Hand-over after the visit to the county road depots

They trim roadside hedges with hand tools from a lorry bed and want to stop. They need a truck-mounted hedge trimmer: a powered arm that stands on the bed of a light truck and carries a cutting head, worked by one person while the truck creeps along. They and their neighbours would take 60 a year.

What it must do:
- Cut a strip at least 1.3 m wide in one pass.
- Trim upright hedge faces from 0.6 to 3.2 m above the road, and flat tops from 0.8 to 1.6 m.
- Reach 3.4 m from the truck's centre line, and move in and out by at least 0.8 m, because drivers don't hold an exact line.
- Work on either side of the truck and behind it.
- Carry 20 kg of branches leaning on the head.

What it must fit:
- The bed is 0.9 m above the road and 1.8 m wide between its boards. The base may cover 1.8 x 1.4 m and can be bolted down with M16. The rear of the machine must not swing over the boards.
- 1,100 kg at most, without the generator.
- The truck's 15 kVA generator gives 380 V, three phases, 50 Hz. We may draw 7.5 kW.

Safety: controls at the machine and in the cab, with an emergency stop at both. Blades at rest within 12 s of a stop. If the power or any supply line fails, the arm and head must not drop.

It works full days outdoors, in rain, dust and chaff. The depots have a lathe, a drill and a welding set, and want to do their own repairs with parts from ordinary dealers.

Cost: they compare us with a tractor attachment. Works cost has to stay under 13,000 euros.

# The design

**What the hedge asks of the arm**

The bed is 0.9 m up and upright cuts run from 0.6 to 3.2 m, so the middle of the work is 1.9 m above the road. I put the boom's pivot 1,100 above the bed, at 2.0 m, and let the boom swing about 22 degrees each way. The head must stand upright at nearly every boom angle and also lie flat, so it needs about 120 degrees of tilt.

The worst load is full reach with a level boom. From the pivot I count the head at 145 kg and 3.66 m, branches 20 kg at 3.87 m, the sliding boom with its share of the rams 65 kg at 2.45 m, and the outer boom 78 kg at 0.9 m. That makes 8.2 kN m. The masses are estimates from sheet sizes and bought parts.

**Two blades instead of one**

One 1,300 blade would stand out 650 on each side of the boom and need a guard as wide. Two 750 blades, 730 apart, cut 730 + 750 = 1,480 and keep the head narrow. Their circles overlap by 20, so the lower blade runs 16 further out. With blades 6 thick, they pass 10 apart even if the belts slip. The price is a 16 mm step in the cut.

A second motor would add 28 kg at the tip, or 0.9 kN m at the pivot. Instead, one 3 kW, 2,860 rpm motor drives the upper spindle through a jaw coupling, and two SPZ belts drive the lower one. The tips run at 112 m/s. The blades are 450 HB wear plate, balanced on their bores.

**Electric at the head, oil in the arm**

A hydraulic cutter loses about 30 percent on the way. Blades and arm would then need (4.3 + 3) / 0.83 = 8.8 kW, over the 7.5 allowed. So the cutter is electric, and only the arm uses oil. The 8 cm3 pump gives 11.4 l/min at 1,430 rpm. At 12 MPa that is 2.3 kW, which suits a second 3 kW motor.

**A boom that slides**

A folding arm of two 1.68 m links would reach as far. Drawn in to 2.36 m, its elbow would stand 1.2 m above the line of the arm, and the operator would have to work two joints for one straight movement. A telescope needs one ram and one pair of buttons. Its stroke is 1,000.

The outer tube is 160 x 120 x 6 and the inner 120 x 80 x 6, both S355. Fully out, the inner tube carries about 3.9 kN m at the roller under the mouth. On a section modulus of 68 cm3 that is 57 MPa. The tail pad sits 370 behind the roller and takes 3.9 / 0.37 = 10.5 kN, or 3 MPa on the nylon. Shims behind the pads take up the tubes' tolerance.

The ram lies inside, away from twigs. An acetal shoe holds its barrel in the inner tube. That leaves 1,422 from gland to rod pin at full stroke, where a 28 rod buckles at 30 kN. At 12 MPa the ram would push 23.6 kN, a reserve of only 1.3. A 4 MPa relief cuts the push to 7.9 kN, for a reserve of 3.8. Running out takes about 10.5 x 0.3 + 0.8 = 4 kN, for the pad's friction and a 22 degree climb.

**Lifting and tilting**

The lift ram has a 63 bore and pushes 37 kN at 12 MPa. Its lever is shortest at the top of travel, 0.48 m. There the load needs 8.2 x cos 22 / 0.48 = 16 kN.

The tilt ram, 50 bore, works inside the boom's nose. Its lever falls to 41 mm with the head tilted fully up. Head and branches make about 0.53 kN m, so it pushes 12.8 kN, or 6.5 MPa. Its crank ears are cut in one piece with the neck's sides, so no weld at the pivot carries the head.

**Turning the column**

Rams on a crank would not cover both sides and the rear. I use a bought ball slewing ring with outer teeth. A 420 N m oil motor drives it 17:102, which gives 2.5 kN m. A 200 N side push at 3.9 m takes 0.8, and a 5 degree slope 0.7. A spring brake holds the column.

A limit switch stops the slew at 180 degrees each way at most. Plain trailing cables can follow that, so there is no rotary joint to buy.

**Hoses, cables and stops**

Tilt hoses and motor cable run in a trough on the boom and through a steel drag chain. The telescope's hoses enter at the boom's rear. Holding valves lock the rams, and burst valves sit on the loaded ports of lift and tilt.

The operator steers by eye, so relays do the logic, without encoders or a controller. That serves the cost aim and the depots' electricians. Both emergency stops drop the contactors and all valves. Direct current then brakes the blades: 0.28 kg m2 x 299 rad/s / 9 N m = 9.3 s on its own.

If the generator dies, that current is gone and the blades would coast. So the cutter motor also has a 20 N m spring brake, whose coil is fed from the motor's own terminals. It therefore sets once they are dead. If it also sets against the braking current, which passes the same terminals, both together take 0.28 x 299 / (9 + 20) = 2.9 s. Its lining wears each time, so the depots must check its air gap. It makes the motor 80 longer, and the front tilt hose runs low to pass under it.

**Sixty a year**

This volume doesn't pay for casting patterns or moulds. Frames are sawn tube and channel with laser-cut plate, welded. Hood and control box are folded sheet. Pins and spindles are turned, rams are made from honed tube, ground bar and turned pieces, and pads are milled from plate. Ring, pump set, valves, bearings and belts are catalogue parts.

Welding distorts, so the ring's two seats are faced only when skid and turntable are fully welded, and the column's pin holes are drilled in line once its cheeks are welded together. Nothing is milled on the welded head. The motor sits on a loose ring that is centred from the upper spindle and then pinned.

**Building and servicing**

The ring is bolted to the skid from above and to the turntable from below. Slew drive, tank and hood follow. The telescope ram is pinned into the inner boom, and both slide into the outer one. Boom, lift ram, tilt ram and head are then pinned on. Blades go on last, at 200 N m.

Pump and valves are mounted on the tank's lid and lift out together. Nine grease nipples serve the joints and the ring. On the truck, each inner ring bolt is slewed in turn to a slot where a wrench reaches it.

**Check against the brief**

- Width: met, 1,480.
- Upright cut: met, 0.46 to 3.63 m with the boom drawn in, and wider when out.
- Flat tops: met, 0.58 to 1.88 m drawn in.
- Reach: met, at least 3.8 m over the upright range. In and out: met, about 1.0 m at both height limits.
- Both sides and rear: met, 180 degrees each way. That takes in the cab, so on each truck the switch's cams are set to stop the boom short of it.
- 20 kg of branches: met for the rams, which need 16 of 37 kN and 12.8 of 23.6 kN, and for the inner tube at rest, with 57 MPa of its 355. The welds' fatigue on a jolting truck has to be worked out before release.
- Base: met, 1,600 x 1,250. Rear swing: met, about 730 radius against 900 with the control box shut.
- Mass: met, 985 kg, or about 1,010 if the 27 l of oil come on top.
- Power: not shown. It is about 7.4 kW if the motors are 83 percent efficient, which is assumed. The makers' figures must settle it, and if they fall short, better motors are needed.
- Controls and stops in both places: met, though the reset and the cutter's start are only on the cab's handle, and the pump's start is only at the machine.
- Blade stop: 2.9 s calculated with both brakes, or 9.3 s if the direct current holds the spring brake off, to be tested. If the generator itself dies, the spring brake alone takes 0.28 x 299 / 20 = 4.2 s, to be tested too.
- No drop: missed for the telescope. It has no burst valve, so with a torn hose it can slide out when the boom points down, or in when it points up. Its holding valves must move from the tank's lid to the boom's rear, with steel pipe to both ports; room for them has to be worked out. Lift and tilt have burst valves, to be tested, but these shut only above 25 and 6 l/min. A slower leak lets boom or head sink, so that is missed too: their holding valves must move onto the rams. If only the power fails, the valves centre and the holding valves lock all three rams, which also needs its test.
- Outdoor life: to be tested. The pins are unhardened C45 and depend on grease.
- Depot repair: met for bushes, bearings and belts. Five pins have a keeper slot that a depot must saw and file, the pinion needs a gear shop, the spindles' keyways need a milling machine, those in the bores of pulleys and blade hubs need a broach, and reground blades must be balanced again. We supply spare pinions and a balancing arbor; spare keyed parts must join them.
- Cost: not costed. Relay logic, trailing cables, catalogue parts and tool-free sheet work serve it.

Other trade-offs: the skirt passes 12 above the skid, so nobody may stand on the bed during slewing. Keeping people off it is missed: a switched gate to the bed must stop the slew, with the machine's slew buttons moved outside it, beside an emergency stop of their own. The gate's place on the truck, the buttons' box and the wiring of both have to be worked out. A head lowered onto the road may press with an estimated 4.4 kN, to be tested. Unbolted, the skid would tip at full side reach. Eight M16 bolts, through plates under the bed, hold it: even if the machine's own weight didn't help, four of them would share 8.2 / 1.2 = 6.8 kN. Bolts and plates come with the machine, but aren't in the model yet. Each truck's own stability must be checked, and a truck that fails needs ballast.

Open points:
- The model that follows has neither the telescope's holding valves at the boom's rear, nor those of lift and tilt on their rams, nor the bed's gate with its buttons, nor the bolts and plates that hold the skid to the truck.
- All of these hold up its release, as do the missing cost sum, the motors' efficiencies and the welds' fatigue.

design.py (build123d, millimetres) builds the pieces and their assembly, and ends with product, the parts list, where each made piece names the folder of its shop programs. Its other words: bodies: what moves as one, the first standing still; joins: how the copies of a body hold; joints: a tree, each at 0 in the pose drawn; stops: copies that meet at the end of a range; loops: pins that close a linkage; couples: gears, screws, belts and cables; cables: drawn only; order: each copy with the way it comes from, and how far; show: about six seconds of the product at work; yearly: how many are made in a year; spec: the ratings, loads, sizes and flows of such a product; drives: what moves each axis; tools: tool points with their payload. Part 1 of 6:

FILE: design.py
"""Truck-mounted hedge trimmer: slewing column, lifting telescopic boom, tilting head with two rotary blades."""

import math

from build123d import *


# Pose
SLEW_ANGLE, LIFT_ANGLE, HEAD_ANGLE, LOWER_BLADE_ANGLE = 2, 16, -12, 5

# Shop standards
BEND_RADIUS = {1.5: 2, 2: 2.5, 3: 4, 4: 5}
CLEARANCE = {4: 4.5, 5: 5.5, 6: 6.6, 8: 9, 10: 11, 12: 13.5, 16: 18}
COARSE = {4: 0.7, 5: 0.8, 6: 1, 8: 1.25, 10: 1.5, 12: 1.75, 16: 2, 20: 2.5, 24: 3}
PIN_PLAY, BUSH_TIGHT = 0.1, 0.05  # a bush's bore closes by 0.04 as it is pressed in
PIN_NIP = 0.2  # a pin's nut draws the fork in this far, then seats on the shoulder
KEEPER, KEEPER_SCREWS = (52, 20, 5), 32  # an axle holder after DIN 15058 keeps a pivot pin from turning and sliding; it is on the far side
KEEPER_SLOT, PIN_TAIL, HEAD_GAP = (5.6, 4), 12, 1  # width and depth of the pin's slot, its length beyond the fork, and room under its head for the welded fork's error
SIDE_SHIM = 1.5  # DIN 988 shims on each side of boom and neck, picked to leave 1 mm of float in the welded fork
SPANNER_PIN, SPANNER_DEPTH = 5, 4  # holes for a pin spanner
SEAT_PLAY, REGISTER_PLAY = 0.05, 0.2  # round the pilot of a motor or housing, and round the slewing ring
GREASE_THREAD, GREASE_THREAD_L, GREASE_WAY, GREASE_GROOVE = 8, 5.5, 3, (4, 0.5)  # nipples DIN 71412 M8 x 1, their cross holes, and the groove in a bush
PORT_THREAD, PORT_BORE, PORT_TUBE, PORT_SOCKET, PORT_MOUTH = 14, 6, 8, 7, 10.1  # oil ports ISO 8434-1 8L: M14 x 1.5 round a 24 degree cone
SINK_D, KEYWAY_OVER = 13.5, 3.3  # countersink for ISO 10642 M6; a hub's keyway beyond its bore, DIN 6885
# Cut edges are broken before painting, ISO 13715: turntable, cheeks, nose plates and hatch with a chamfer mill, other laser-cut steel by brushing it in the flat, sawn ends with a flap disc
EDGE_BREAK = 0.4  # the solids leave it out

# Skid
SKID_L, SKID_W = 1600, 1250
CHANNEL_H, CHANNEL_W, CHANNEL_T = 100, 50, 6
TRUCK_BOLTS_X, TRUCK_BOLT_IN = (-700, -560, 560, 700), 27  # M16 into the truck bed, clear of the deck
CROSS_X = 470
BEARER_W, BEARER_H, BEARER_T = 80, 30, 4  # two bearers and two ties frame the ring's bolt circle
DECK_T, DECK_HOLE, SPOKE_W, SPOKE_HUB = 12, 490, 16, 40  # the spoke turns the limit switch
DECK_Z = BEARER_H + DECK_T
STUB, STUBS_Y = (25, 50, 15), (-190, -550)

# Slewing ring 012.30.500 and its drive
RING_OUTER, RING_RACE, RING_BORE, RING_H, RING_STEP = 602, 500, 398, 70, 10
RING_OUTER_PCD, RING_INNER_PCD, RING_BOLTS = 566, 434, 20
BASE_D, BASE_BORE, BASE_PLATE, BASE_T = 640, 504, 25, 22  # the lower seat; facing leaves a rim that centres the ring
RING_Z = DECK_Z + BASE_T
MODULE, RING_TEETH, RING_SHIFT, RING_TIP, PINION_TEETH = 6, 102, 0.5, 628.8, 17
BACKLASH = 0.4  # held by the upper seat's spigot and the motor's bore, which are cut in one clamping
PINION_Z, PINION_W, PINION_BORE, PINION_KEY, END_WASHER = RING_Z + 14, 54, 40, (12, 8, 45), (56, 5)
DRIVE_R, DRIVE_ANGLE = MODULE * ((RING_TEETH + PINION_TEETH) / 2 + RING_SHIFT), 27
DRIVE_FLANGE, DRIVE_FLANGE_T, DRIVE_PILOT, DRIVE_PCD, DRIVE_H, DRIVE_PORT_Z = 190, 18, 125, 160, 270, (205, 245)  # ISO 3019-2 125 B4
DRIVE_NOSE, DRAIN_AT = 100, (320, 10)  # the nose passes the heads of the deck bolts; where the motor's leak oil enters the tank
SEAT_D, SEAT_BORE, SEAT_PLATE, SEAT_T = 490, 350, 20, 18  # the upper seat; facing leaves a spigot
SEAT_Z = RING_Z + RING_H + RING_STEP
JIG_HOLE, BASE_JIG_PCD, SEAT_JIG = 8.5, 622, ((-180, 50), (55, 179))  # screws through these holes place each seat for welding, and hold its weldment for facing
ACCESS_D, ACCESS_ANGLE = 40, 54  # a socket reaches each deck bolt in turn through this hole under the hood
WRENCH_WAY, WRENCH_WAY_R, WRENCH_ANGLE = 50, 380, 63  # a wrench passes under the toothed ring here, and each inner bolt is slewed to it in turn
BOLT_SLEEVE = (30, 17, 13)  # it brings an inner bolt's head down to the wrench
RING_NIPPLES, GREASE_LINE_D, UNION_L, UNION_R = ((-120, -45), (-120, 45)), 6, 22, 10  # between the cheeks, with a line from each to the race
SWITCH, SWITCH_SCREWS, SWITCH_FOOT_T = (60, 80, 65), (66, 100), 5  # geared cam limit switch on the slew axis, between the cheeks; a driver passes each side of the ram's bosses
SWITCH_SQUARE, SWITCH_SOCKET, SWITCH_WAY, SWITCH_CABLE_D = 12, 12, 30, 6  # its shaft drops through the turntable, over a square post on the spoke
SWITCH_PLAY = 0.5  # across the socket: room for the post's paint and for the bar's tolerance

# Turntable
TABLE_D, TABLE_T, SKIRT_H, SKIRT_T = 1000, 15, 50, 4
TABLE_Z = SEAT_Z + SEAT_T + TABLE_T
TAIL_X, TAIL_Y, TAIL_TUBE, TAIL_MITRE = 625, 295, (40, 60, 4), 33
FLOOR_X, FLOOR_T = 38, 10
FLOOR_Z = TABLE_Z + FLOOR_T

# Column
PIVOT_X, PIVOT_Z, PIVOT_PIN = -35, 1100, 40
CHEEK_W, CHEEK_T, CHEEK_Y = 140, 25, 80
LEDGE_X, LEDGE_Z, TOE_X = -135, 470, -290
WEB_T, WEB_Z = 10, (580, 870)
PIVOT_BOSS_D, PIVOT_BOSS_L = 75, 30
RAM_FOOT_X, RAM_FOOT_Z, RAM_BOSS_D = -5, 378, 50
PIVOT_CROSS_PIN, PULLER = (8, 70), (10, 16, 24)  # through the far boss and the boom's pin; the thread in the ram's foot pin

# Hood
HOOD_X0, HOOD_X1, HOOD_Y, HOOD_T, HOOD_FLANGE = 40, 600, 265, 2, 29
HOOD_TOP, HOOD_KNEE, HOOD_SLOPE, HOOD_RETURN = 885, 290, 20, 45
HOOD_SCREWS_X, HOOD_SCREW_Y = (80, 320, 560), 282
HOSE_WINDOW, HOSE_WINDOW_Z = (150, 100), 515
VENT, VENTS, VENT_PITCH, VENT_Z = (150, 8), (2, 8), (190, 24), 600
HATCH, HATCH_AT, HATCH_LAP, HATCH_SCREWS = (420, 460), (320, 480), 30, (450, 400)  # in the far side
LID_LIP, LID_OVER, LID_SCREW_IN, LID_SCREW_Y, CLINCH_HOLE = 18, 5, 27, 200, 8.7

# Power pack
TANK_X, TANK_Y, TANK_L, TANK_W, TANK_TOP, TANK_T, TANK_FOOT = 320, -95, 470, 300, 436, 3, 32
TANK_SCREWS_Y, TANK_SCREW_OUT = (-100, 100), 20
RIM_W, RIM_T, GASKET_T, TANK_LID_T = 25, 10, 2, 12
TANK_LID_Z = TANK_TOP + RIM_T + GASKET_T + TANK_LID_T
RIM_SCREWS = [(x * (TANK_L - RIM_W) / 2, y * (TANK_W - RIM_W) / 2) for x in (-1, -0.3, 1) for y in (-1, 1)] + [(-(TANK_L - RIM_W) / 2, 80)]
PUMP_X, BELL_HOLE, BELL_FLANGE_T, BELL_DEPTH = 105, 190, 14, 95
BANK_X, BANK_Y, BANK, VALVE_PITCH, BANK_BOLTS, BANK_PORTS_Z = -125, -30, (200, 70, 70), 50, (150, 44), (18, 52)
BANK_P_X, BANK_T_X, BANK_PORT_HOLE, RELIEF_X, UNLOADER_X, GAUGE_Z = 40, 50, 32, 55, -20, 240
FILLER_AT, FILLER_THREAD, GLASS_AT, FILTER_AT, FILTER_OUT = (-15, -108), 24, (-120, 390), (170, 365), 48

# Control box
BOX_X, BOX_Z, BOX_W, BOX_H, BOX_D, BOX_T = 310, 562, 500, 400, 200, 1.5
BOX_RIM, BOX_RIM_T, DOOR_GAP, DOOR_LAP = 22, 3, 3, 10
DOOR_T, DOOR_SEAL, DOOR_SEAL_SHUT = 3, (6, 5), 3.5  # foam tape, free and squeezed
BOX_DRAIN, BOX_DRAIN_Z = 4, 20
DOOR_DOG, DOOR_DOG_X, DOOR_DOG_GAP = (8, 16), 150, 1  # two pins under the door stop's top edge keep the shut door on its hinges
DOOR_W, DOOR_H = BOX_W - 2 * (BOX_RIM + DOOR_GAP), BOX_H - 2 * (BOX_RIM + DOOR_GAP)
BUTTON_HOLE, BUTTON_PITCH, BUTTONS_AT = 22.3, (80, 95), (-10, -10)
LOCK_AT, HINGE_Y, HINGE_D, DOOR_SWING = (196, -10), 120, 8, 105
SUPPLY_GLAND, CONDUIT_GLAND, CAB_GLAND = (155, 85, 25), (-162, 75, 32), (-165, 130, 25)  # height, depth and thread, in the left wall
BOX_BOLTS, LOOM_HOLE_AT, LOOM_HOLE = (380, 310), (60, 165), 40
EARTH_AT, DOOR_EARTH_AT, FRAME_EARTH_AT = (0, -158), (-185, -140), (530, 200)
PANEL, PANEL_STUDS, PANEL_Z = (400, 270, 4), (370, 240), 10
RAIL_L, RAIL_Y, RAIL_SCREWS_X = 360, (60, -75), (-170, 170)  # EN 60715 top-hat rail 35 x 7.5

# Boom: x runs along it from the pivot, minus toward the head; z is across it
OUTER_W, OUTER_H, INNER_W, INNER_H, BOOM_T, BOOM_R = 120, 160, 80, 120, 6, 12
BOOM_BUTT, MOUTH, INNER_TAIL, INNER_END = 60, -1700, -200, -1835
ROOT_D, ROOT_L, ROOT_BUSH_D, ROOT_BUSH_L, ROOT_FLANGE = 85, 144, 48, 45, (60, 6)  # the tube's wall is so thick that its welds leave the bore true
BOOM_CAP_T, GREASE_HOLE, DRAIN_HOLE = 3, 20, 8
TROUGH_X, TROUGH_H, TROUGH_T, TROUGH_Y = (-1550, 40), 50, 4, 44
HOOP_X, HOOP_R, HOOP_D, HOOP_LEG = -325, 32, 16, 60
LUG_X, LUG_Z, LUG_R, LUG_BASE, LUG_T, LUG_PAD = -925, -125, 38, 110, 12, (160, 96, 8)
ROLLER_X, ROLLER_D, ROLLER_W, ROLLER_LUG_R, ROLLER_LUG_BASE, ROLLER_LUG_T = -1615, 80, 64, 36, 90, 10
ROLLER_Z, ROLLER_WINDOW, WINDOW_R = -(INNER_H + ROLLER_D) / 2, (76, 66), 5.5
PAD, PAD_PLAY, PAD_SCREWS, TAIL_PAD_X, MOUTH_PAD_X = (80, 50), 0.3, 50, -245, -1655  # nylon wear pads
PAD_SHIM_T, PAD_INSERT = 1.5, (7, 8)  # shims are picked to suit each pair of tubes
PAD_SEAT, LIMITER = 3, (9, 14, 1.5)  # the floor under a tail pad's screws, and their steel sleeves: shank, flange, flange thickness
PAD_T = (OUTER_W - INNER_W) / 2 - BOOM_T - PAD_SHIM_T - PAD_PLAY
PIN, PIN_HEAD_T, BUSH_D, BUSH_L = 25, 4, 30, 30
TELE_FOOT_X, TELE_EYE_X = -140, -1760
TILT_X, TILT_FOOT = -2360, (-1880, -35)
NOSE_X, NOSE_H, NOSE_R, NOSE_T, NOSE_TOP_T, NOSE_TOP_END = -1705, 140, 48, 10, 6, -2290
POST_X, POST_W, POST_FOOT, POST_TOP, POST_ARM, POST_T, SHELF_T = -1805, 60, -75, 180, 30, 10, 6

# Drag chain
CHAIN_PITCH, CHAIN_H, CHAIN_W, CHAIN_Y, CHAIN_BEND_X, CHAIN_SAG = 62, 35, 56, 10, -820, 3
CHAIN_LOWER, CHAIN_UPPER, CHAIN_TAB, CHAIN_SCREW_X, CHAIN_SCREW_Y = 12, 14, 50, 36, 14
CHAIN_T, CHAIN_PIN, CHAIN_BEND, CHAIN_LIMIT = 3, 8, 60, 65

# Rams
LIFT_BORE, LIFT_OD, LIFT_ROD, LIFT_PIN, LIFT_STROKE = 63, 75, 35, 30, 457
LIFT_SEAT, GLAND_SEAT_L = 64, 62
LIFT_EYE_D, LIFT_EYE_W, LIFT_EYE_FLAT, LIFT_BUSH_D = 60, 50, 26, 36
LIFT_FRONT, LIFT_CLOSED, CAP_NUT_D, CAP_NUT_L, CAP_NUT_LIP, LIFT_SPIGOT = 639, 880, 85, 50, 8, 20
LIFT_LAND, LIFT_LAND_LEAD = 22, 15  # the piston's O-ring passes clear over the spigot's thread, and climbs to its land on a lead-in of this angle, ISO 3601-2
RAM_BORE, RAM_OD, RAM_ROD, EYE_D, EYE_FLAT = 50, 60, 28, 48, 20
ROD_CHAMFER, ROD_LEAD, WELD_LAND = 1, (0.5, 2.5), 1  # a rod's chamfer runs out in a slow cone: its depth, and where it ends
RAM_SEAT = 51  # a seat is wider than its bore, so that the piston's seal passes the port untouched
TELE_STROKE, TILT_STROKE, TILT_CLOSED = 1000, 152, 405  # with the tilt ram 3 short the guard still clears the roller, and with it 3 long the rod clears the neck's hub
TELE_FOOT_W, TELE_EYE_W, TILT_FOOT_W, LINK_EYE_W = 106, 66, 78, 30
CAP_T, CAP_SPIGOT, PISTON_L, PISTON_GAP, PISTON_SOCKET, GLAND_L, GLAND_HEAD = 16, 6, 40, 16, 14, 62, 8
PISTON_COLLAR_D, PISTON_COLLAR, PISTON_RING_Z, NUT_WELL, GLAND_FLANGE = 36, 30, 33, (44, 10), 64
MOUTH_L, MOUTH_THREAD, MOUTH_THREAD_L, SOCKET_D, SOCKET_L, SOCKET_SHOULDER, TUBE_LEAD = 80, 54, 20, 65, 20, 6, 1
PORT_D, PORT_IN, GLAND_PORT, NIPPLE_L, ELBOW_R, BURST_L = 10, 8, 55, 24, 13, 28
SEAL_W, SEAL_DEPTH, LIP_DEPTH, GUIDE_W, GUIDE_DEPTH, WIPER_W, CORD, RAM_PLAY = 6, 4, 3, 8, 1.5, 4, 3, 0.3
PISTON_SEAL_Z, PISTON_GUIDES_Z, SQUEEZE = 17, (5, 27), 0.6
WIPER_Z, ROD_SEAL_Z, ROD_GUIDES_Z, GLAND_RING_Z = 2, 11, (24, 42), 44
SHOE_T, SHOE_PLAY, SHOE_BACK = 20, 1, 28
TELE_FRONT, TILT_FRONT = (EYE_FLAT + CAP_T + CAP_SPIGOT + PISTON_GAP + PISTON_L + PISTON_COLLAR + stroke + GLAND_L + GLAND_HEAD for stroke in (TELE_STROKE, TILT_STROKE))

# Head: x is minus toward the blades, from the tilt pin; z runs along the head
NECK_H, NECK_W, NECK_T, NECK_PLATE_T, NECK_TOP_X, NECK_BOTTOM_X = 90, 74, 8, 6, -45, -105
NECK_HUB_D, NECK_HUB_L, NECK_COLLAR, NECK_WAIST_D = 38, 76, (46, 6), 40  # the hub is pressed into both sides, up to its two collars
LINK, EAR_R, EAR_ROOT_R = (-58, -66), 40, 12
LINK_BOSS_D, LINK_CROSS_PIN, LINK_CROSS_IN = 44, (5, 40), 5.5
CASE_X, CASE_W, CASE_L, CASE_T = -280, 340, 940, 4
DOUBLER, NECK_WELD = (200, CASE_W - 2 * (CASE_T + BEND_RADIUS[CASE_T]), 15), 6  # the neck is welded to the doubler, through a window in the case
PLATE_X, PLATE_W, PLATE_LIP, PLATE_T, HEAD_L = -355, 560, 35, 3, 1530
LIP_HOLE, LIP_HOLE_IN, LIP_HOLE_Z = 10, 25, 22
SPINE_X, SPINE_W = -445, 200
GUARD_X, GUARD_WAIST_X, GUARD_FLAT, GUARD_WING, GUARD_EAR, GUARD_FLARE, GUARD_T = (-575, -290), (-540, -345), 580, 190, 22, 8, 4
COVER_T, COVER_FLANGE, COVER_SCREWS, COVER_SCREW_Z = 2, 32, 150, 20
PEDESTAL, PEDESTAL_T, MOTOR_X, MOTOR_PLATE_W, MOTOR_PLATE_T, MOTOR_RING_T, CASE_HOLE = 150, 5, -196, 220, 12, 6, 130
MOTOR_RING_BORE, MOTOR_RECESS, RING_PIN, RING_PIN_PCD = 170, 4, (6, 16), 210  # the motor's ring is centred on the upper spindle, and then pinned
SPINDLE_PITCH, STAGGER = 730, 16  # the blades' circles overlap by 20; the lower blade runs ahead of the upper, with 10 between them

# Motors: IEC frame 100, flange FF215
FLANGE_D, FLANGE_T, FLANGE_SPIGOT, FLANGE_PCD, SHAFT_D, SHAFT_L = 250, 14, 180, 215, 28, 60
FRAME_W, FRAME_R, FRAME_L, COWL_D, MOTOR_L, TERMINAL_BOX = 160, 38, 270, 150, 320, (52, 105, 125)
SHIELD_W, SHIELD_R, SHIELD_T, TIE_BOLTS, TERMINAL_LID, LID_SEAM = 172, 60, 22, 178, 20, 1.5
SPRING_BRAKE, BRAKE_ROOM = (130, 32, 60), 80  # outside, bore and length; it makes the cutter motor's shaft and cowl this much longer

# Spindles: z runs forward
COUPLING_D, COUPLING_HUB, COUPLING_GAP = 55, 30, 18
SPINDLE_Z0 = -MOTOR_X + SHAFT_L + COUPLING_GAP
KEY_W, KEY_H, KEY_DEPTH, REAR_KEY, HUB_KEY = 8, 7, 4, (277, 50), (487, 22)
LOWER_KEY_Z, LOWER_TAIL = 305, 4.5
CIRCLIP, IDLER_CLIP = (26.6, 1.6, 1.5), (16.2, 1.1, 1)  # DIN 471: groove diameter, groove width, ring
PULLEY_D, PULLEY_Z, PULLEY_W, BELTS_Z = 90, SPINDLE_Z0 + COUPLING_HUB, 28, (312, 324)  # two SPZ grooves, ISO 4183
GROOVE_ANGLE = 38  # ISO 4183, for an SPZ pulley over 80
BELT_L, IDLER_IN, IDLER_TRAVEL = 1800, 115, 117  # two idlers on the slack run give a path of 1743 to 1841
IDLER_Y = math.sqrt(((BELT_L - math.pi * PULLEY_D) / 2 - SPINDLE_PITCH + IDLER_IN) ** 2 - IDLER_IN ** 2)
IDLER_BORE, IDLER_RACE, STUD_D, STUD_TAIL, STUD_NOSE, DRAW_BOLT_Z, DRAW_BOLT_L = 17, 25, 30, 17, 3, 297, 120
BEARING_BORE, BEARING_D, BEARING_W, BEARINGS_Z = 30, 62, 16, (357, 444)  # 6206
SPACER_D, SPACER_L, COLLAR_D = 38, 25, 36
HOUSING_D, HOUSING_PILOT, HOUSING_FLANGE, HOUSING_FLANGE_T, HOUSING_PCD, HOUSING_LIP = 80, 100, 140, 10, 122, 5
HOUSING_SEAT_D, HOUSING_SEAT_T, HOUSING_SEAT_Z, BEARING_CAP_T, BEARING_CAP_NOSE = 148, 13, 452, 6, (80, 14)
SEAT_TUBE_D, SEAT_TAIL = 112, (108, 4)  # each seat runs back as a tube, whose tail stands out behind the head plate
HUB_D, HUB_Z, HUB_RECESS, DOWEL_D, DOWEL_PCD, DOWEL_L = 100, (475, 512), 86, 10, 62, 20
BLADE_L, BLADE_W, BLADE_T, BLADE_EDGE, BLADE_BEVEL = 750, 80, 6, 260, 25
CLAMP_T, CLAMP_TOP_D, SPINDLE_THREAD_L = 12, 50, 30
CLAMP_RECESS, SPINDLE_RELIEF = 4, 5  # a shallow recess centres the clamp on the spindle and leaves a thick floor under the nut


# Geometry that many pieces share

CUT = Mode.SUBTRACT


def sin(degrees):
    return math.sin(math.radians(degrees))


def cos(degrees):
    return math.cos(math.radians(degrees))


def tan(degrees):
    return math.tan(math.radians(degrees))


def polar(r, angle, centre=(0, 0)):
    return centre[0] + r * cos(angle), centre[1] + r * sin(angle)


def bolt_circle(d, count, start=0, centre=(0, 0)):
    return [polar(d / 2, start + 360 * k / count, centre) for k in range(count)]


def corners(dx, dy, centre=(0, 0)):
    return [(centre[0] + i * dx / 2, centre[1] + j * dy / 2) for i in (-1, 1) for j in (-1, 1)]


def facing(point, way):
    """A place whose z points along way."""
    return Plane(origin=point, z_dir=way).location


def block(x, y, z, mode=Mode.ADD):
    """A box between two values on each axis."""
    with Locations((sum(x) / 2, sum(y) / 2, sum(z) / 2)):
        Box(abs(x[1] - x[0]), abs(y[1] - y[0]), abs(z[1] - z[0]), mode=mode)


def both(size):
    return -size / 2, size / 2


def boss(d, start, way, length, mode=Mode.ADD):
    """A cylinder from a point along a direction."""
    with Locations(facing(start, way)):
        Cylinder(d / 2, length, align=(Align.CENTER, Align.CENTER, Align.MIN), mode=mode)


def rounds(d, z0, z1, points=((0, 0),), mode=Mode.ADD):
    """Cylinders along z."""
    with Locations(*[(x, y, (z0 + z1) / 2) for x, y in points]):
        Cylinder(d / 2, abs(z1 - z0), mode=mode)


def holes(d, points, z=0):
    """Through holes along z."""
    with Locations(*[(x, y, z) for x, y in points]):
        Hole(d / 2)


def blind_hole(d, depth, start, way):
    """A drilled hole with its 118 degree point."""
    boss(d, start, way, depth, CUT)
    with Locations(facing(Vector(start) + Vector(way) * depth, way)):
        Cone(d / 2, 0, d / 2 / tan(59), align=(Align.CENTER, Align.CENTER, Align.MIN), mode=CUT)


def spanner_holes(circle, z, way):
    for x, y in bolt_circle(circle, 2):
        blind_hole(SPANNER_PIN, SPANNER_DEPTH, (x, y, z), (0, 0, way))


def sunk_hole(start, way, depth):
    """Clearance and countersink for an ISO 10642 M6 screw."""
    boss(CLEARANCE[6], start, way, depth, CUT)
    with Locations(facing(start, way)):
        Cone(SINK_D / 2, CLEARANCE[6] / 2, (SINK_D - CLEARANCE[6]) / 2, align=(Align.CENTER, Align.CENTER, Align.MIN), mode=CUT)


def half_section(*outline):
    """The section of a round piece from corners (diameter, z) or (diameter, z, chamfer)."""
    plain, points = [Vector(c[0] / 2, c[1]) for c in outline], []
    for k, corner in enumerate(outline):
        here, sides = plain[k], (plain[k - 1], plain[(k + 1) % len(plain)])
        points += [here + (side - here).normalized() * corner[2] for side in sides] if len(corner) > 2 else [here]
    with BuildSketch(Plane.XZ) as section:
        with BuildLine():
            Polyline(*points, close=True)
        make_face()
    return section.sketch


def groove(d0, d1, z, width):
    revolve(half_section((d0, z), (d1, z), (d1, z + width), (d0, z + width)), Axis.Z, mode=CUT)


PORT_CONE_L = (PORT_MOUTH - PORT_TUBE) / 2 / tan(12)


def port_seat(end, way):
    """The sealing cone and the tube's socket in the end of an 8L port that looks along way."""
    boss(PORT_TUBE, end, -Vector(way), PORT_SOCKET, CUT)
    with Locations(facing(end, -Vector(way))):
        Cone(PORT_MOUTH / 2, PORT_TUBE / 2, PORT_CONE_L, align=(Align.CENTER, Align.CENTER, Align.MIN), mode=CUT)


def male_port(end, way, length):
    boss(PORT_THREAD, end, -Vector(way), length)
    boss(PORT_BORE, end, -Vector(way), length, CUT)
    port_seat(end, way)


def folded(middle, t, plane):
    """The section of folded sheet, along the line through its middle."""
    with BuildSketch(plane) as section:
        with BuildLine():
            FilletPolyline(*middle, radius=BEND_RADIUS[t] + t / 2)
        trace(line_width=t)
    return section.sketch


def trough(width, height, t, plane):
    """A folded U by its outside sizes, with its back on the plane's x axis."""
    x = (width - t) / 2
    return folded([(-x, height), (-x, t / 2), (x, t / 2), (x, height)], t, plane)


def hollow_section(w, h, t, r, plane=Plane.YZ):
    with BuildSketch(plane) as section:
        RectangleRounded(w, h, r)
        RectangleRounded(w - 2 * t, h - 2 * t, r - t, mode=CUT)
    return section.sketch


def outline(points, plane=Plane.XY):
    with BuildSketch(plane) as face:
        with BuildLine():
            Polyline(*points, close=True)
        make_face()
    return face.sketch


def tangent_point(point, r, side):
    """Where a line from the point touches a circle about the origin."""
    return polar(r, math.degrees(math.atan2(point[1], point[0]) + side * math.acos(r / math.hypot(*point))))


def round_nosed(points, r):
    """An outline that runs anticlockwise through the points and closes round a circle about the origin."""
    start, end = tangent_point(points[0], r, -1), tangent_point(points[-1], r, 1)
    back = (Vector(points[0]).normalized() + Vector(points[-1]).normalized()).normalized() * -r
    with BuildSketch() as face:
        with BuildLine():
            Polyline(start, *points, end)
            ThreePointArc(end, back, start)
        make_face()
    return face.sketch


def tooth_flank(teeth, shift, tip):
    """Radius and angle from the middle of a tooth: five points of the root's fillet as the hob rolls it, then two of the 20 degree involute."""
    pitch, corner = MODULE * teeth / 2, 0.2 * MODULE
    base, deep, thin = pitch * cos(20), (1.25 - shift) * MODULE - corner, (math.pi / 4 + shift * tan(20)) * MODULE - BACKLASH / 4
    middle = math.pi * MODULE / 2 - thin - deep * tan(20) - corner / cos(20)
    flank = []
    for share in (0, 0.15, 0.3, 0.6, 1):
        rolled = share * deep / tan(20)
        spot = Vector(pitch - deep, rolled) + Vector(-deep, rolled).normalized() * corner
        flank.append((spot.length, 180 / teeth - math.degrees(math.atan2(spot.Y, spot.X) - (rolled - middle) / pitch)))
    involute = lambda r: math.sqrt((r / base) ** 2 - 1) - math.acos(base / r)
    return flank + [(r, math.degrees(thin / pitch + involute(pitch) - involute(r))) for r in (pitch + (0.2 + shift) * MODULE, tip / 2)]


def gear_outline(teeth, tip, shift=0, filleted=True):
    """The first tooth stands on the x axis."""
    flank = tooth_flank(teeth, shift, tip)
    with BuildSketch() as face:
        with BuildLine():
            for k in range(teeth):
                left, right, after = ([polar(r, 360 * n / teeth + side * angle) for r, angle in flank] for n, side in ((k, -1), (k, 1), ((k + 1) % teeth, -1)))
                for side in (left, right):
                    ThreePointArc(*side[4:])
                    if filleted:
                        ThreePointArc(*side[:3])
                        ThreePointArc(*side[2:5])
                    else:
                        Line(side[0], side[4])
                ThreePointArc(left[-1], polar(flank[-1][0], 360 * k / teeth), right[-1])
                Line(right[0], after[0])
        make_face()
    return face.sketch


def hexagon(across_flats, z):
    with BuildSketch(Plane.XY.offset(z)) as face:
        RegularPolygon(across_flats / 2, 6, major_radius=False)
    return face.sketch


def key_outline(width, z, length, x):
    """A round-ended key or keyway along z, seen from the x axis."""
    with BuildSketch(Plane.YZ.offset(x)) as face:
        with Locations((0, z + length / 2)):
            SlotOverall(length, width, rotation=90)
    return face.sketch


def make_sleeve(outside, bore, length, edge=0.5):
    with BuildPart() as sleeve:
        revolve(half_section((bore, 0, edge), (outside, 0, edge), (outside, length, edge), (bore, length, edge)), Axis.Z)
    return sleeve.part


def make_ring(outside, bore, length):
    with BuildPart() as ring:
        rounds(outside, 0, length)
        holes(bore, [(0, 0)])
    return ring.part


def make_guide_ring(outside, bore):
    with BuildPart() as ring:
        rounds(outside, 0, GUIDE_W)
        holes(bore, [(0, 0)])
        block((0, outside), both(3), (0, GUIDE_W), CUT)
    return ring.part


def make_plate(length, width, t):
    with BuildPart() as plate:
        block(both(length), both(width), (0, t))
    return plate.part


# Standard parts

HEXAGON = {8: (13, 5.3), 10: (16, 6.4), 12: (18, 7.5), 16: (24, 10), 20: (30, 12.5), 24: (36, 15)}  # across flats, head height
WASHER = {16: (30, 17, 3)}  # ISO 7089: outside, bore, thickness
LOCK_WASHER = {8: (13.5, 8.7, 2.5), 10: (21, 10.7, 2.5), 12: (19.5, 13, 2)}  # wedge-lock pairs, DIN 25201
HEAVY_WASHER = {16: (40, 17, 6), 24: (50, 25, 10)}  # DIN 7349


def make_bolt(d, length):
    with BuildPart() as bolt:
        extrude(hexagon(HEXAGON[d][0], 0), HEXAGON[d][1])
        rounds(d, -length, 0)
    return bolt.part


def make_cap_screw(d, length):
    with BuildPart() as screw:
        rounds({6: 10, 8: 13, 12: 18, 16: 24}[d], 0, d)
        rounds(d, -length, 0)
        extrude(hexagon({6: 5, 8: 6, 12: 10, 16: 14}[d], d), -0.55 * d, mode=CUT)
    return screw.part


def make_button_screw(d, length):
    head, height = {4: (7.6, 2.2), 5: (9.5, 2.75), 6: (10.5, 3.3), 8: (14, 4.4)}[d]
    with BuildPart() as screw:
        revolve(half_section((0, -length), (d, -length), (d, 0), (head, 0), (0.9 * head, 0.4 * height), (0.72 * d, height), (0, height)), Axis.Z)
        extrude(hexagon(0.6 * d, height), -0.6 * height, mode=CUT)
    return screw.part


def make_sunk_screw(length):
    with BuildPart() as screw:
        revolve(half_section((0, -length), (6, -length), (6, -3.72), (13.44, 0), (0, 0)), Axis.Z)
        extrude(hexagon(4, 0), -2.6, mode=CUT)
    return screw.part


def make_set_screw(length):
    with BuildPart() as screw:
        rounds(6, -length, 0)
        extrude(hexagon(3, 0), -3.9, mode=CUT)
    return screw.part


def make_nut(d, height, collar=0):
    with BuildPart() as nut:
        extrude(hexagon(HEXAGON[d][0], 0), height)
        if collar:
            revolve(half_section((0, height), (0.94 * HEXAGON[d][0], height), (0.8 * HEXAGON[d][0], height + collar), (0, height + collar)), Axis.Z)
        holes(d, [(0, 0)])
    return nut.part


def make_washer(d):
    return make_ring(*WASHER[d])


def make_lock_washer(d):
    return make_ring(*LOCK_WASHER[d])


def make_heavy_washer(d):
    return make_ring(*HEAVY_WASHER[d])


def make_circlip(shaft, sizes):
    floor, _, t = sizes
    with BuildPart() as clip:
        rounds(1.16 * shaft, 0, t, [(0.03 * shaft, 0)])
        block((-shaft / 2 - 4.5, 0), both(11), (0, t))
        holes(floor, [(0, 0)])
        block((-shaft, 0), both(2), (0, t), CUT)
        holes(2, [(-shaft / 2 - 2.2, y) for y in both(6.5)])
    return clip.part


def make_limiter():
    shank, flange, t = LIMITER
    with BuildPart() as limiter:
        revolve(half_section((6.4, 0), (shank, 0), (shank, PAD_SEAT), (flange, PAD_SEAT), (flange, PAD_SEAT + t), (6.4, PAD_SEAT + t)), Axis.Z)
    return limiter.part


def make_insert():
    with BuildPart() as insert:
        rounds(PAD_INSERT[0], -PAD_INSERT[1], 0)
        holes(6, [(0, 0)])
    return insert.part


def make_clinch_nut():
    with BuildPart() as nut:
        revolve(half_section((6, -0.9), (CLINCH_HOLE, -0.9), (CLINCH_HOLE, 0), (11, 0), (11, 4), (6, 4)), Axis.Z)
    return nut.part


def make_key(width, height, length):
    with BuildPart() as key:
        extrude(key_outline(width, 0, length, 0), height)
    return key.part


def make_dowel():
    with BuildPart() as dowel:
        revolve(half_section((0, 0), (DOWEL_D, 0, 1), (DOWEL_D, DOWEL_L, 1), (0, DOWEL_L)), Axis.Z)
    return dowel.part


def make_coiled_pin(d, length):
    """ISO 8750, as fitted: its hole has closed it to the nominal size."""
    with BuildPart() as pin:
        revolve(half_section((0.6 * d, -length / 2), (d, -length / 2, 0.1 * d), (d, length / 2, 0.1 * d), (0.6 * d, length / 2)), Axis.Z)
    return pin.part


def make_side_shim(pin):
    return make_ring(pin + 10, pin, SIDE_SHIM)


def make_o_ring(bore):
    with BuildPart() as ring:
        Torus((bore + CORD) / 2, CORD / 2)
    return ring.part


def make_grease_nipple():
    with BuildPart() as nipple:
        revolve(half_section((0, -GREASE_THREAD_L), (GREASE_THREAD, -GREASE_THREAD_L), (GREASE_THREAD, 3), (4, 4.5), (6.5, 7), (4, 9.5), (0, 9.5)), Axis.Z)
        extrude(hexagon(9, 0), 3)
    return nipple.part


def make_grease_union():
    with BuildPart() as union:
        rounds(GREASE_THREAD, -GREASE_THREAD_L, 0)
        extrude(hexagon(12, 0), UNION_L)
        holes(GREASE_WAY, [(0, 0)])
    return union.part


def make_grease_elbow():
    with BuildPart() as elbow:
        rounds(GREASE_THREAD, -GREASE_THREAD_L, 0)
        block(both(12), both(12), (0, UNION_R + 6))
        boss(11, (0, 0, UNION_R), (1, 0, 0), UNION_L)
        rounds(GREASE_WAY, -GREASE_THREAD_L, UNION_R + 2, mode=CUT)
        boss(GREASE_WAY - 0.5, (0, 0, UNION_R), (1, 0, 0), UNION_L, CUT)
    return elbow.part


# Skid


def make_channel(length, mitred=False, bolt_holes=()):
    h, w, t = CHANNEL_H / 2, CHANNEL_W, CHANNEL_T
    with BuildPart() as channel:
        extrude(outline([(-h, 0), (h, 0), (h, w), (h - t, w), (h - t, t), (t - h, t), (t - h, w), (-h, w)], Plane.YZ), length / 2, both=True)
        if mitred:
            extrude(outline([(-length / 2, 0), (length / 2, 0), (length / 2 - w, w), (w - length / 2, w)], Plane.XZ), h, both=True, mode=Mode.INTERSECT)
        for x in bolt_holes:
            boss(CLEARANCE[16], (x, h, TRUCK_BOLT_IN), (0, -1, 0), t, CUT)
    return channel.part


def make_skid_rail():
    return make_channel(SKID_L, True, TRUCK_BOLTS_X)


def make_skid_end():
    return make_channel(SKID_W, True)


def make_cross_member():
    return make_channel(SKID_W - 2 * CHANNEL_W)


BEARER_L, TIE_L = 2 * (CROSS_X - CHANNEL_W), RING_OUTER_PCD - BEARER_W
DECK_BOLTS, SEAT_BOLTS = bolt_circle(RING_OUTER_PCD, RING_BOLTS), bolt_circle(RING_INNER_PCD, RING_BOLTS, 180 / RING_BOLTS)
BASE_JIG_HOLES, SEAT_JIG_HOLES = bolt_circle(BASE_JIG_PCD, 4, 45), [(x, side * y) for x, y in SEAT_JIG for side in (-1, 1)]


def make_flat_tube(length):
    with BuildPart() as tube:
        extrude(hollow_section(BEARER_W, BEARER_H, BEARER_T, 1.5 * BEARER_T), length / 2, both=True)
    return tube.part


def make_bearer():
    return make_flat_tube(BEARER_L)


def make_bearer_tie():
    return make_flat_tube(TIE_L)


def make_skid_stub():
    return make_plate(*STUB)


def wrench_way():
    with BuildSketch() as way:
        SlotCenterPoint(polar(WRENCH_WAY_R / 2, WRENCH_ANGLE), polar(WRENCH_WAY_R - WRENCH_WAY / 2, WRENCH_ANGLE), WRENCH_WAY)
    return way.sketch


def make_deck():
    with BuildPart() as deck:
        block(both(2 * (CROSS_X - CHANNEL_T)), both(SKID_W - 2 * CHANNEL_T), (0, DECK_T))
        holes(DECK_HOLE, [(0, 0)])
        extrude(wrench_way(), DECK_T, mode=CUT)
        block(both(DECK_HOLE + 2), both(SPOKE_W), (0, DECK_T))
        rounds(SPOKE_HUB, 0, DECK_T)
        block(both(SWITCH_SQUARE + 0.3), both(SWITCH_SQUARE + 0.3), (0, DECK_T), CUT)
        holes(CLEARANCE[16], DECK_BOLTS)  # for the tips of the deck bolts
        holes(JIG_HOLE, BASE_JIG_HOLES)
    return deck.part


def make_base_seat():
    register = RING_OUTER + REGISTER_PLAY
    with BuildPart() as seat:
        revolve(half_section((BASE_BORE, 0), (BASE_D, 0), (BASE_D, BASE_PLATE), (register, BASE_PLATE), (register, BASE_T), (BASE_BORE, BASE_T)), Axis.Z)
        extrude(wrench_way(), BASE_PLATE, mode=CUT)
        holes(16, DECK_BOLTS)
        holes(JIG_HOLE, BASE_JIG_HOLES)
    return seat.part


# Slew

RACE_Z = (RING_H + RING_STEP) / 2
RING_PORTS = [(Vector(0, side * RING_BORE / 2, RACE_Z), Vector(0, side, 0)) for side in (-1, 1)]  # for grease: the mouth of each, and its way to the race


def make_slew_ring_outer():
    with BuildPart() as ring:
        revolve(half_section((0, 0), (RING_OUTER, 0, 1), (RING_OUTER, RING_STEP), (0, RING_STEP)), Axis.Z)
        extrude(Plane.XY.offset(RING_STEP) * gear_outline(RING_TEETH, RING_TIP, RING_SHIFT, False), RING_H - RING_STEP, dir=(0, 0, 1))
        holes(RING_RACE + 0.2, [(0, 0)])
        with Locations((0, 0, RACE_Z)):
            Torus(RING_RACE / 2, 15, mode=CUT)
        holes(CLEARANCE[16], DECK_BOLTS)
    return ring.part


def make_slew_ring_inner():
    with BuildPart() as ring:
        revolve(half_section((RING_BORE, RING_STEP), (RING_RACE, RING_STEP), (RING_RACE, RING_STEP + RING_H), (RING_BORE, RING_STEP + RING_H, 0.5)), Axis.Z)
        with Locations((0, 0, RACE_Z)):
            Torus(RING_RACE / 2, 14.9)  # the row of balls
        holes(CLEARANCE[16], SEAT_BOLTS)
        for mouth, inward in RING_PORTS:
            boss(GREASE_THREAD, mouth - inward, inward, GREASE_THREAD_L + 4, CUT)
            boss(GREASE_WAY, mouth, inward, RING_H, CUT)
    return ring.part


def make_bolt_sleeve():
    return make_sleeve(*BOLT_SLEEVE)


PINION_TOP, PINION_TIP = PINION_Z + PINION_W - TABLE_Z, MODULE * (PINION_TEETH + 2)
DRIVE_PORTS = [((-68, 0, z), (-1, 0, 0)) for z in DRIVE_PORT_Z] + [((0, 0, DRIVE_H + 16), (0, 0, 1))]  # two work ports and the drain


def make_slew_motor():
    with BuildPart() as motor:
        revolve(half_section((50.2, PINION_TOP + 6), (DRIVE_NOSE, PINION_TOP + 6, 3), (DRIVE_NOSE, -9), (DRIVE_PILOT, -9, 1), (DRIVE_PILOT, 0), (DRIVE_FLANGE, 0), (DRIVE_FLANGE, DRIVE_FLANGE_T, 2),
                             (125, DRIVE_FLANGE_T), (125, 120, 6), (100, 120), (100, 135), (0, 135), (0, 100), (50.2, 100)), Axis.Z)  # bearing nose and brake
        with BuildSketch(Plane.XY.offset(135)):
            RectangleRounded(104, 104, 22)
        extrude(amount=DRIVE_H - 135)
        holes(CLEARANCE[12], bolt_circle(DRIVE_PCD, 4, 45))
        for end, out in DRIVE_PORTS:
            male_port(end, out, 16)
    return motor.part


def make_slew_shaft():
    with BuildPart() as shaft:
        revolve(half_section((0, 99), (50, 99), (50, PINION_TOP), (PINION_BORE - 0.02, PINION_TOP), (PINION_BORE - 0.02, PINION_TOP - PINION_W + 1, 1),
                             (10, PINION_TOP - PINION_W + 1), (10, PINION_TOP - 25), (0, PINION_TOP - 25)), Axis.Z)
        extrude(key_outline(PINION_KEY[0], PINION_TOP - PINION_W + 5, PINION_KEY[2], PINION_BORE / 2 - 5), PINION_KEY[1], mode=CUT)
    return shaft.part


def pinion_blank():
    with BuildPart() as blank:
        revolve(half_section((PINION_BORE, 0, 1), (PINION_TIP, 0), (PINION_TIP, PINION_W), (PINION_BORE, PINION_W, 1)), Axis.Z)
    return blank.part


def make_pinion():
    with BuildPart() as pinion:
        extrude(gear_outline(PINION_TEETH, PINION_TIP), PINION_W, dir=(0, 0, 1))
        revolve(half_section((0, 0), (PINION_BORE + 2, 0), (PINION_BORE, 1), (PINION_BORE, PINION_W - 1), (PINION_BORE + 2, PINION_W), (0, PINION_W)), Axis.Z, mode=CUT)
        block((0, PINION_BORE / 2 + KEYWAY_OVER), both(PINION_KEY[0]), (0, PINION_W), CUT)
    return pinion.part


def make_end_washer():
    return make_ring(END_WASHER[0], CLEARANCE[10], END_WASHER[1])


SWITCH_HOLES, SWITCH_SHOULDER, SWITCH_OUTLET = corners(*SWITCH_SCREWS, (RAM_FOOT_X, 0)), CHANNEL_H - SWITCH_SOCKET - TABLE_Z, (-SWITCH[0] / 2 - 18, 0, 25)


def make_limit_switch():
    """It stands on the turntable, with its foot on z = 0; its cams are set from above."""
    with BuildPart() as case:
        with BuildSketch():
            RectangleRounded(*SWITCH[:2], 8)
        extrude(amount=SWITCH[2])
        block([RAM_FOOT_X + x for x in both(SWITCH_SCREWS[0] + 16)], both(SWITCH_SCREWS[1] + 16), (0, SWITCH_FOOT_T))
        boss(16, SWITCH_OUTLET, (1, 0, 0), 18)
        holes(CLEARANCE[6], SWITCH_HOLES)
        rounds(12.1, 0, 30, mode=CUT)
        rounds(20.2, 10, 30, mode=CUT)
    return case.part


def make_switch_shaft():
    """Its worm is captive in the case. Below hang a bellows coupling, which takes up the ring's run-out, and a square socket."""
    top, square = SWITCH_SHOULDER + 48, SWITCH_SQUARE + SWITCH_PLAY
    with BuildPart() as shaft:
        revolve(half_section((0, SWITCH_SHOULDER), (25, SWITCH_SHOULDER, 1), (25, top), (12, top), (12, 10.1), (20, 10.1), (20, 29.9), (0, 29.9)), Axis.Z)
        block(both(square), both(square), (SWITCH_SHOULDER, SWITCH_SHOULDER + SWITCH_SOCKET + 4), CUT)
        for z in range(22, 38, 4):
            groove(19, 25, SWITCH_SHOULDER + z, 2)
    return shaft.part


def make_switch_post():
    return make_plate(SWITCH_SQUARE, SWITCH_SQUARE, CHANNEL_H - BEARER_H)


# Turntable and column

DRIVE_AT = polar(DRIVE_R, DRIVE_ANGLE)
TANK_SCREWS = [(TANK_X + side * (TANK_L / 2 + TANK_SCREW_OUT), TANK_Y + y) for side in (-1, 1) for y in TANK_SCREWS_Y]
HOOD_SCREWS = [(x, side * HOOD_SCREW_Y) for side in (-1, 1) for x in HOOD_SCREWS_X]
ACCESS_AT = polar(RING_OUTER_PCD / 2, ACCESS_ANGLE)


def make_ring_seat():
    spigot = RING_BORE - REGISTER_PLAY
    with BuildPart() as seat:
        revolve(half_section((SEAT_BORE, SEAT_T - SEAT_PLATE), (spigot, SEAT_T - SEAT_PLATE), (spigot, 0), (SEAT_D, 0), (SEAT_D, SEAT_T), (SEAT_BORE, SEAT_T)), Axis.Z)
        holes(16, SEAT_BOLTS)
        holes(JIG_HOLE, SEAT_JIG_HOLES)
    return seat.part


def make_turntable():
    with BuildPart() as table:
        rounds(TABLE_D, 0, TABLE_T)
        holes(DRIVE_PILOT + SEAT_PLAY, [DRIVE_AT])
        holes(ACCESS_D, [ACCESS_AT])
        holes(SWITCH_WAY, [(0, 0)])
        holes(6, SWITCH_HOLES)
        holes(GREASE_THREAD, RING_NIPPLES)
        holes(JIG_HOLE, SEAT_JIG_HOLES)  # two between the cheeks and two under the hood
        holes(12, bolt_circle(DRIVE_PCD, 4, 45, DRIVE_AT))
    return table.part


def make_skirt():
    with BuildPart() as skirt:
        revolve(half_section((TABLE_D - 2 * SKIRT_T, 0), (TABLE_D, 0), (TABLE_D, SKIRT_H), (TABLE_D - 2 * SKIRT_T, SKIRT_H)), Axis.Z, 180)
    return skirt.part


TAIL_MIDDLE_Y = TAIL_Y - TAIL_TUBE[0] / 2
TAIL_RAIL_L = TAIL_X - TAIL_TUBE[0] / 2 - (TABLE_D / 2 - TAIL_MIDDLE_Y * sin(TAIL_MITRE)) / cos(TAIL_MITRE)


def make_mitred_tube(length, start, end):
    w, h, t = TAIL_TUBE
    with BuildPart() as tube:
        extrude(hollow_section(w, h, t, 1.5 * t, Plane.YZ.offset(-w)), length + 2 * w)
        extrude(outline([(-w / 2 * tan(start), -w / 2), (length - w / 2 * tan(end), -w / 2), (length + w / 2 * tan(end), w / 2), (w / 2 * tan(start), w / 2)]),
                h, both=True, mode=Mode.INTERSECT)
    return tube.part


def make_tail_rail():
    return make_mitred_tube(TAIL_RAIL_L, -TAIL_MITRE, 45)


def make_tail_end():
    return make_mitred_tube(2 * TAIL_MIDDLE_Y, -45, 45)


def make_pack_floor():
    with BuildPart() as floor:
        block((FLOOR_X, TAIL_X), both(2 * TAIL_Y), (0, FLOOR_T))
        holes(DRIVE_FLANGE + 10, [DRIVE_AT])
        holes(ACCESS_D + 4, [ACCESS_AT])
        holes(JIG_HOLE, SEAT_JIG_HOLES[2:])
        holes(8, TANK_SCREWS + HOOD_SCREWS)
    return floor.part


RAM_FOOT_ON_CHEEK = (RAM_FOOT_X - PIVOT_X, RAM_FOOT_Z - PIVOT_Z)
ABOVE, BELOW = 1, -1


def keeper_reach(d):
    """From a pin's axis to the middle of its keeper."""
    return d / 2 - KEEPER_SLOT[1] + KEEPER[1] / 2


def keeper_holes(d, side, pin=(0, 0)):
    return [(pin[0] + x, pin[1] + side * keeper_reach(d)) for x in both(KEEPER_SCREWS)]


def make_cheek(far):
    r, foot, ledge = CHEEK_W / 2, TABLE_Z - PIVOT_Z, LEDGE_Z - PIVOT_Z
    with BuildPart() as cheek:
        extrude(round_nosed([(-r, ledge), (LEDGE_X - PIVOT_X, ledge), (TOE_X - PIVOT_X, foot), (r, foot)], r), CHEEK_T, dir=(0, 0, 1))
        holes(PIVOT_PIN, [(0, 0)])
        if far:  # the ram's foot pin goes in from this side
            holes(LIFT_PIN, [RAM_FOOT_ON_CHEEK])
            holes(8, keeper_holes(LIFT_PIN, ABOVE, RAM_FOOT_ON_CHEEK))
    return cheek.part


def make_near_cheek():
    return make_cheek(False)


def make_far_cheek():
    return make_cheek(True)


def make_column_web():
    return make_plate(WEB_Z[1] - WEB_Z[0], 2 * CHEEK_Y, WEB_T)

def make_pivot_boss():
    return make_sleeve(PIVOT_BOSS_D, PIVOT_PIN, PIVOT_BOSS_L, 1)


def cross_drilled(piece, d, z):
    with BuildPart() as drilled:
        add(piece)
        boss(d, (-PIVOT_BOSS_D, 0, z), (1, 0, 0), 2 * PIVOT_BOSS_D, CUT)
    return drilled.part


def make_far_pivot_boss():
    return cross_drilled(make_pivot_boss(), PIVOT_CROSS_PIN[0], PIVOT_BOSS_L / 2)


RAM_BOSS_L = CHEEK_Y - LIFT_EYE_W / 2 - 2


def make_ram_boss():
    return make_sleeve(RAM_BOSS_D, LIFT_PIN, RAM_BOSS_L, 1)


def make_keeper():
    with BuildPart() as keeper:
        with BuildSketch():
            SlotOverall(*KEEPER[:2])
        extrude(amount=KEEPER[2])
        holes(CLEARANCE[8], [(x, 0) for x in both(KEEPER_SCREWS)])
    return keeper.part


# Pins and bushes. Every bushed pivot has a grease nipple, and a keeper or a cross pin that makes its pin stand still

PIN_SPANNER_IN = 9


def pin_thread(span, thread, tail):
    """Where a pin's shoulder stands, and where its thread starts and ends."""
    return span - PIN_NIP, span - PIN_NIP + 1.5 * COARSE[thread], span + tail


def make_pin(d, span, thread, tail, head_t=PIN_HEAD_T):
    shoulder, _, end = pin_thread(span, thread, tail)
    shank, head = d - PIN_PLAY, d + 9
    with BuildPart() as pin:
        revolve(half_section((0, -head_t), (head, -head_t, 1), (head, 0), (shank, 0), (shank, shoulder, 1), (thread, shoulder), (thread, end, 0.7 * COARSE[thread]), (0, end)), Axis.Z)
        spanner_holes(d - PIN_SPANNER_IN, -head_t, 1)
    return pin.part


def keeper_slot(d, span):
    """The slot's floor, from the pin's axis, and its middle along the pin."""
    return d / 2 - KEEPER_SLOT[1] - PIN_PLAY, span + KEEPER[2] / 2


def kept_pin_blank(d, span, headed=True):
    shank, head, end = d - PIN_PLAY, d + 9, span + PIN_TAIL
    start = [(0, -PIN_HEAD_T), (head, -PIN_HEAD_T, 1), (head, 0), (shank, 0)] if headed else [(0, 0), (shank, 0, 2)]
    with BuildPart() as blank:
        revolve(half_section(*start, (shank, end, 1.5), (0, end)), Axis.Z)
    return blank.part


def make_kept_pin(d, span, headed=True):
    """Its slot looks along +y."""
    floor, z = keeper_slot(d, span)
    with BuildPart() as pin:
        add(kept_pin_blank(d, span, headed))
        block(both(d), (floor, d), [z + side for side in both(KEEPER_SLOT[0])], CUT)
    return pin.part


# Diameter, and length up to the washer or keeper; for a pin with a nut, its thread and its length beyond the washer's seat
BOOM_PIN = (PIVOT_PIN, 2 * (CHEEK_Y + CHEEK_T + PIVOT_BOSS_L), 24, 42)
TELE_PIN = (PIN, OUTER_W, 16, 29)
FOOT_PIN = (LIFT_PIN, 2 * CHEEK_Y + CHEEK_T - 3)
LUG_PIN = (LIFT_PIN, HEAD_GAP + LIFT_EYE_W + 2 + 2 * LUG_T)
NOSE_PIN = (PIN, HEAD_GAP + INNER_W + 2 * NOSE_T)
ROLLER_PIN = (PIN, HEAD_GAP + ROLLER_WINDOW[1] + 2 * ROLLER_LUG_T)
LINK_FORK = LINK_EYE_W + 2
LINK_CROSS_Z = (NECK_W + LINK_FORK) / 2 + LINK_CROSS_IN


def make_boom_pin():
    return cross_drilled(make_pin(*BOOM_PIN, 2 * PIN_HEAD_T), PIVOT_CROSS_PIN[0], PIVOT_BOSS_L / 2)


def make_lug_pin():
    return make_kept_pin(*LUG_PIN)


def make_telescope_pin():
    return make_pin(*TELE_PIN)


def make_nose_pin():
    return make_kept_pin(*NOSE_PIN)


ROLLER_GREASE_Z = (ROLLER_PIN[1] + HEAD_GAP) / 2
ROLLER_GREASE_DEPTH = PIN_HEAD_T + ROLLER_GREASE_Z + GREASE_WAY


def make_roller_pin():
    """Grease goes in at its head and comes out between the roller's bushes."""
    with BuildPart() as pin:
        add(make_kept_pin(*ROLLER_PIN))
        blind_hole(GREASE_THREAD - 1, ROLLER_GREASE_DEPTH, (0, 0, -PIN_HEAD_T), (0, 0, 1))
        boss(GREASE_THREAD, (0, 0, -PIN_HEAD_T), (0, 0, 1), GREASE_THREAD_L + 2.5, CUT)
        boss(GREASE_WAY, (0, 0, ROLLER_GREASE_Z), (1, 0, 0), PIN, CUT)
    return pin.part


def make_link_pin():
    """Flush with both ears."""
    with BuildPart() as pin:
        revolve(half_section((0, 0), (PIN - PIN_PLAY, 0, 1.5), (PIN - PIN_PLAY, NECK_W, 1.5), (0, NECK_W)), Axis.Z)
        boss(LINK_CROSS_PIN[0], (-PIN, 0, LINK_CROSS_Z), (1, 0, 0), 2 * PIN, CUT)
    return pin.part


def make_foot_pin():
    (thread, thread_l, depth), end = PULLER, FOOT_PIN[1] + PIN_TAIL
    with BuildPart() as pin:
        add(make_kept_pin(*FOOT_PIN, False))
        blind_hole(thread - COARSE[thread], depth, (0, 0, end), (0, 0, -1))
        rounds(thread, end - thread_l, end, mode=CUT)
    return pin.part


def make_root_bush():
    d, (flange, t) = ROOT_BUSH_D + BUSH_TIGHT, ROOT_FLANGE
    with BuildPart() as bush:
        revolve(half_section((PIVOT_PIN, -t, 1), (flange, -t, 0.5), (flange, 0), (d, 0), (d, ROOT_BUSH_L, 1), (PIVOT_PIN, ROOT_BUSH_L, 0.5)), Axis.Z)
    return bush.part


def make_grooved_bush(outside, bore, length):
    """It is pressed in with its hole under the nipple."""
    width, depth = GREASE_GROOVE
    with BuildPart() as bush:
        add(make_sleeve(outside + BUSH_TIGHT, bore, length))
        groove(bore, bore + 2 * depth, (length - width) / 2, width)
        boss(GREASE_WAY, (0, 0, length / 2), (0, 1, 0), outside, CUT)
    return bush.part


def make_lift_bush():
    return make_grooved_bush(LIFT_BUSH_D, LIFT_PIN, LIFT_EYE_W)


def make_bush():
    return make_grooved_bush(BUSH_D, PIN, BUSH_L)


# Rams


def make_eye(d, bore, width, flat, greased=True):
    with BuildPart() as eye:
        revolve(half_section((bore, -width / 2, 0.5), (d, -width / 2, 1), (d, width / 2, 1), (bore, width / 2, 0.5)), Axis.Z)
        block((flat, d), both(d), both(width), CUT)
        if greased:
            boss(GREASE_THREAD, (0, 0, 0), (0, 1, 0), d, CUT)
    return eye.part


def make_lift_eye():
    return make_eye(LIFT_EYE_D, LIFT_BUSH_D, LIFT_EYE_W, LIFT_EYE_FLAT)


def make_telescope_foot():
    return make_eye(EYE_D, PIN, TELE_FOOT_W, EYE_FLAT, False)


def make_telescope_eye():
    return make_eye(EYE_D, PIN, TELE_EYE_W, EYE_FLAT, False)


def make_tilt_foot():
    return make_eye(EYE_D, BUSH_D, TILT_FOOT_W, EYE_FLAT)


def make_link_eye():
    return make_eye(EYE_D, BUSH_D, LINK_EYE_W, EYE_FLAT)


def make_end_cap(outside, bore):
    """Its bevel lets the weld reach through the barrel's wall, and its spigot backs the root."""
    bevel = (outside - bore) / 2 - WELD_LAND
    with BuildPart() as cap:
        revolve(half_section((0, -CAP_T), (outside, -CAP_T, 3), (outside, 0, bevel), (bore - 0.2, 0), (bore - 0.2, CAP_SPIGOT, 1), (0, CAP_SPIGOT)), Axis.Z)
    return cap.part


def make_lift_cap():
    return make_end_cap(LIFT_OD, LIFT_BORE)


def make_ram_cap():
    return make_end_cap(RAM_OD, RAM_BORE)


# Barrels start at their end cap
LIFT_BARREL_Z, RAM_BARREL_Z, FOOT_PORT = LIFT_EYE_FLAT + CAP_T, EYE_FLAT + CAP_T, CAP_SPIGOT + PORT_IN
LIFT_BARREL_L = LIFT_FRONT - CAP_NUT_LIP - GLAND_HEAD - LIFT_BARREL_Z
TELE_BARREL_L = TELE_FRONT - GLAND_HEAD - MOUTH_L - RAM_BARREL_Z
TILT_BARREL_L = TILT_FRONT - GLAND_HEAD - RAM_BARREL_Z
LIFT_THREAD_L = CAP_NUT_L - CAP_NUT_LIP - GLAND_HEAD


def make_lift_barrel():
    with BuildPart() as barrel:
        revolve(half_section((LIFT_BORE, 0), (LIFT_OD, 0), (LIFT_OD, LIFT_BARREL_L, 1.5), (LIFT_SEAT + 2, LIFT_BARREL_L), (LIFT_SEAT, LIFT_BARREL_L - 3),
                             (LIFT_SEAT, LIFT_BARREL_L - GLAND_SEAT_L), (LIFT_BORE, LIFT_BARREL_L - GLAND_SEAT_L - 2)), Axis.Z)
        for z in (FOOT_PORT, LIFT_BARREL_L - GLAND_PORT):
            boss(PORT_D, (0, 0, z), (1, 0, 0), LIFT_OD, CUT)
    return barrel.part


MOUTH_CORE, MOUTH_RELIEF = round(MOUTH_THREAD - 1.082 * 1.5, 3), (MOUTH_THREAD + 0.4, 4)
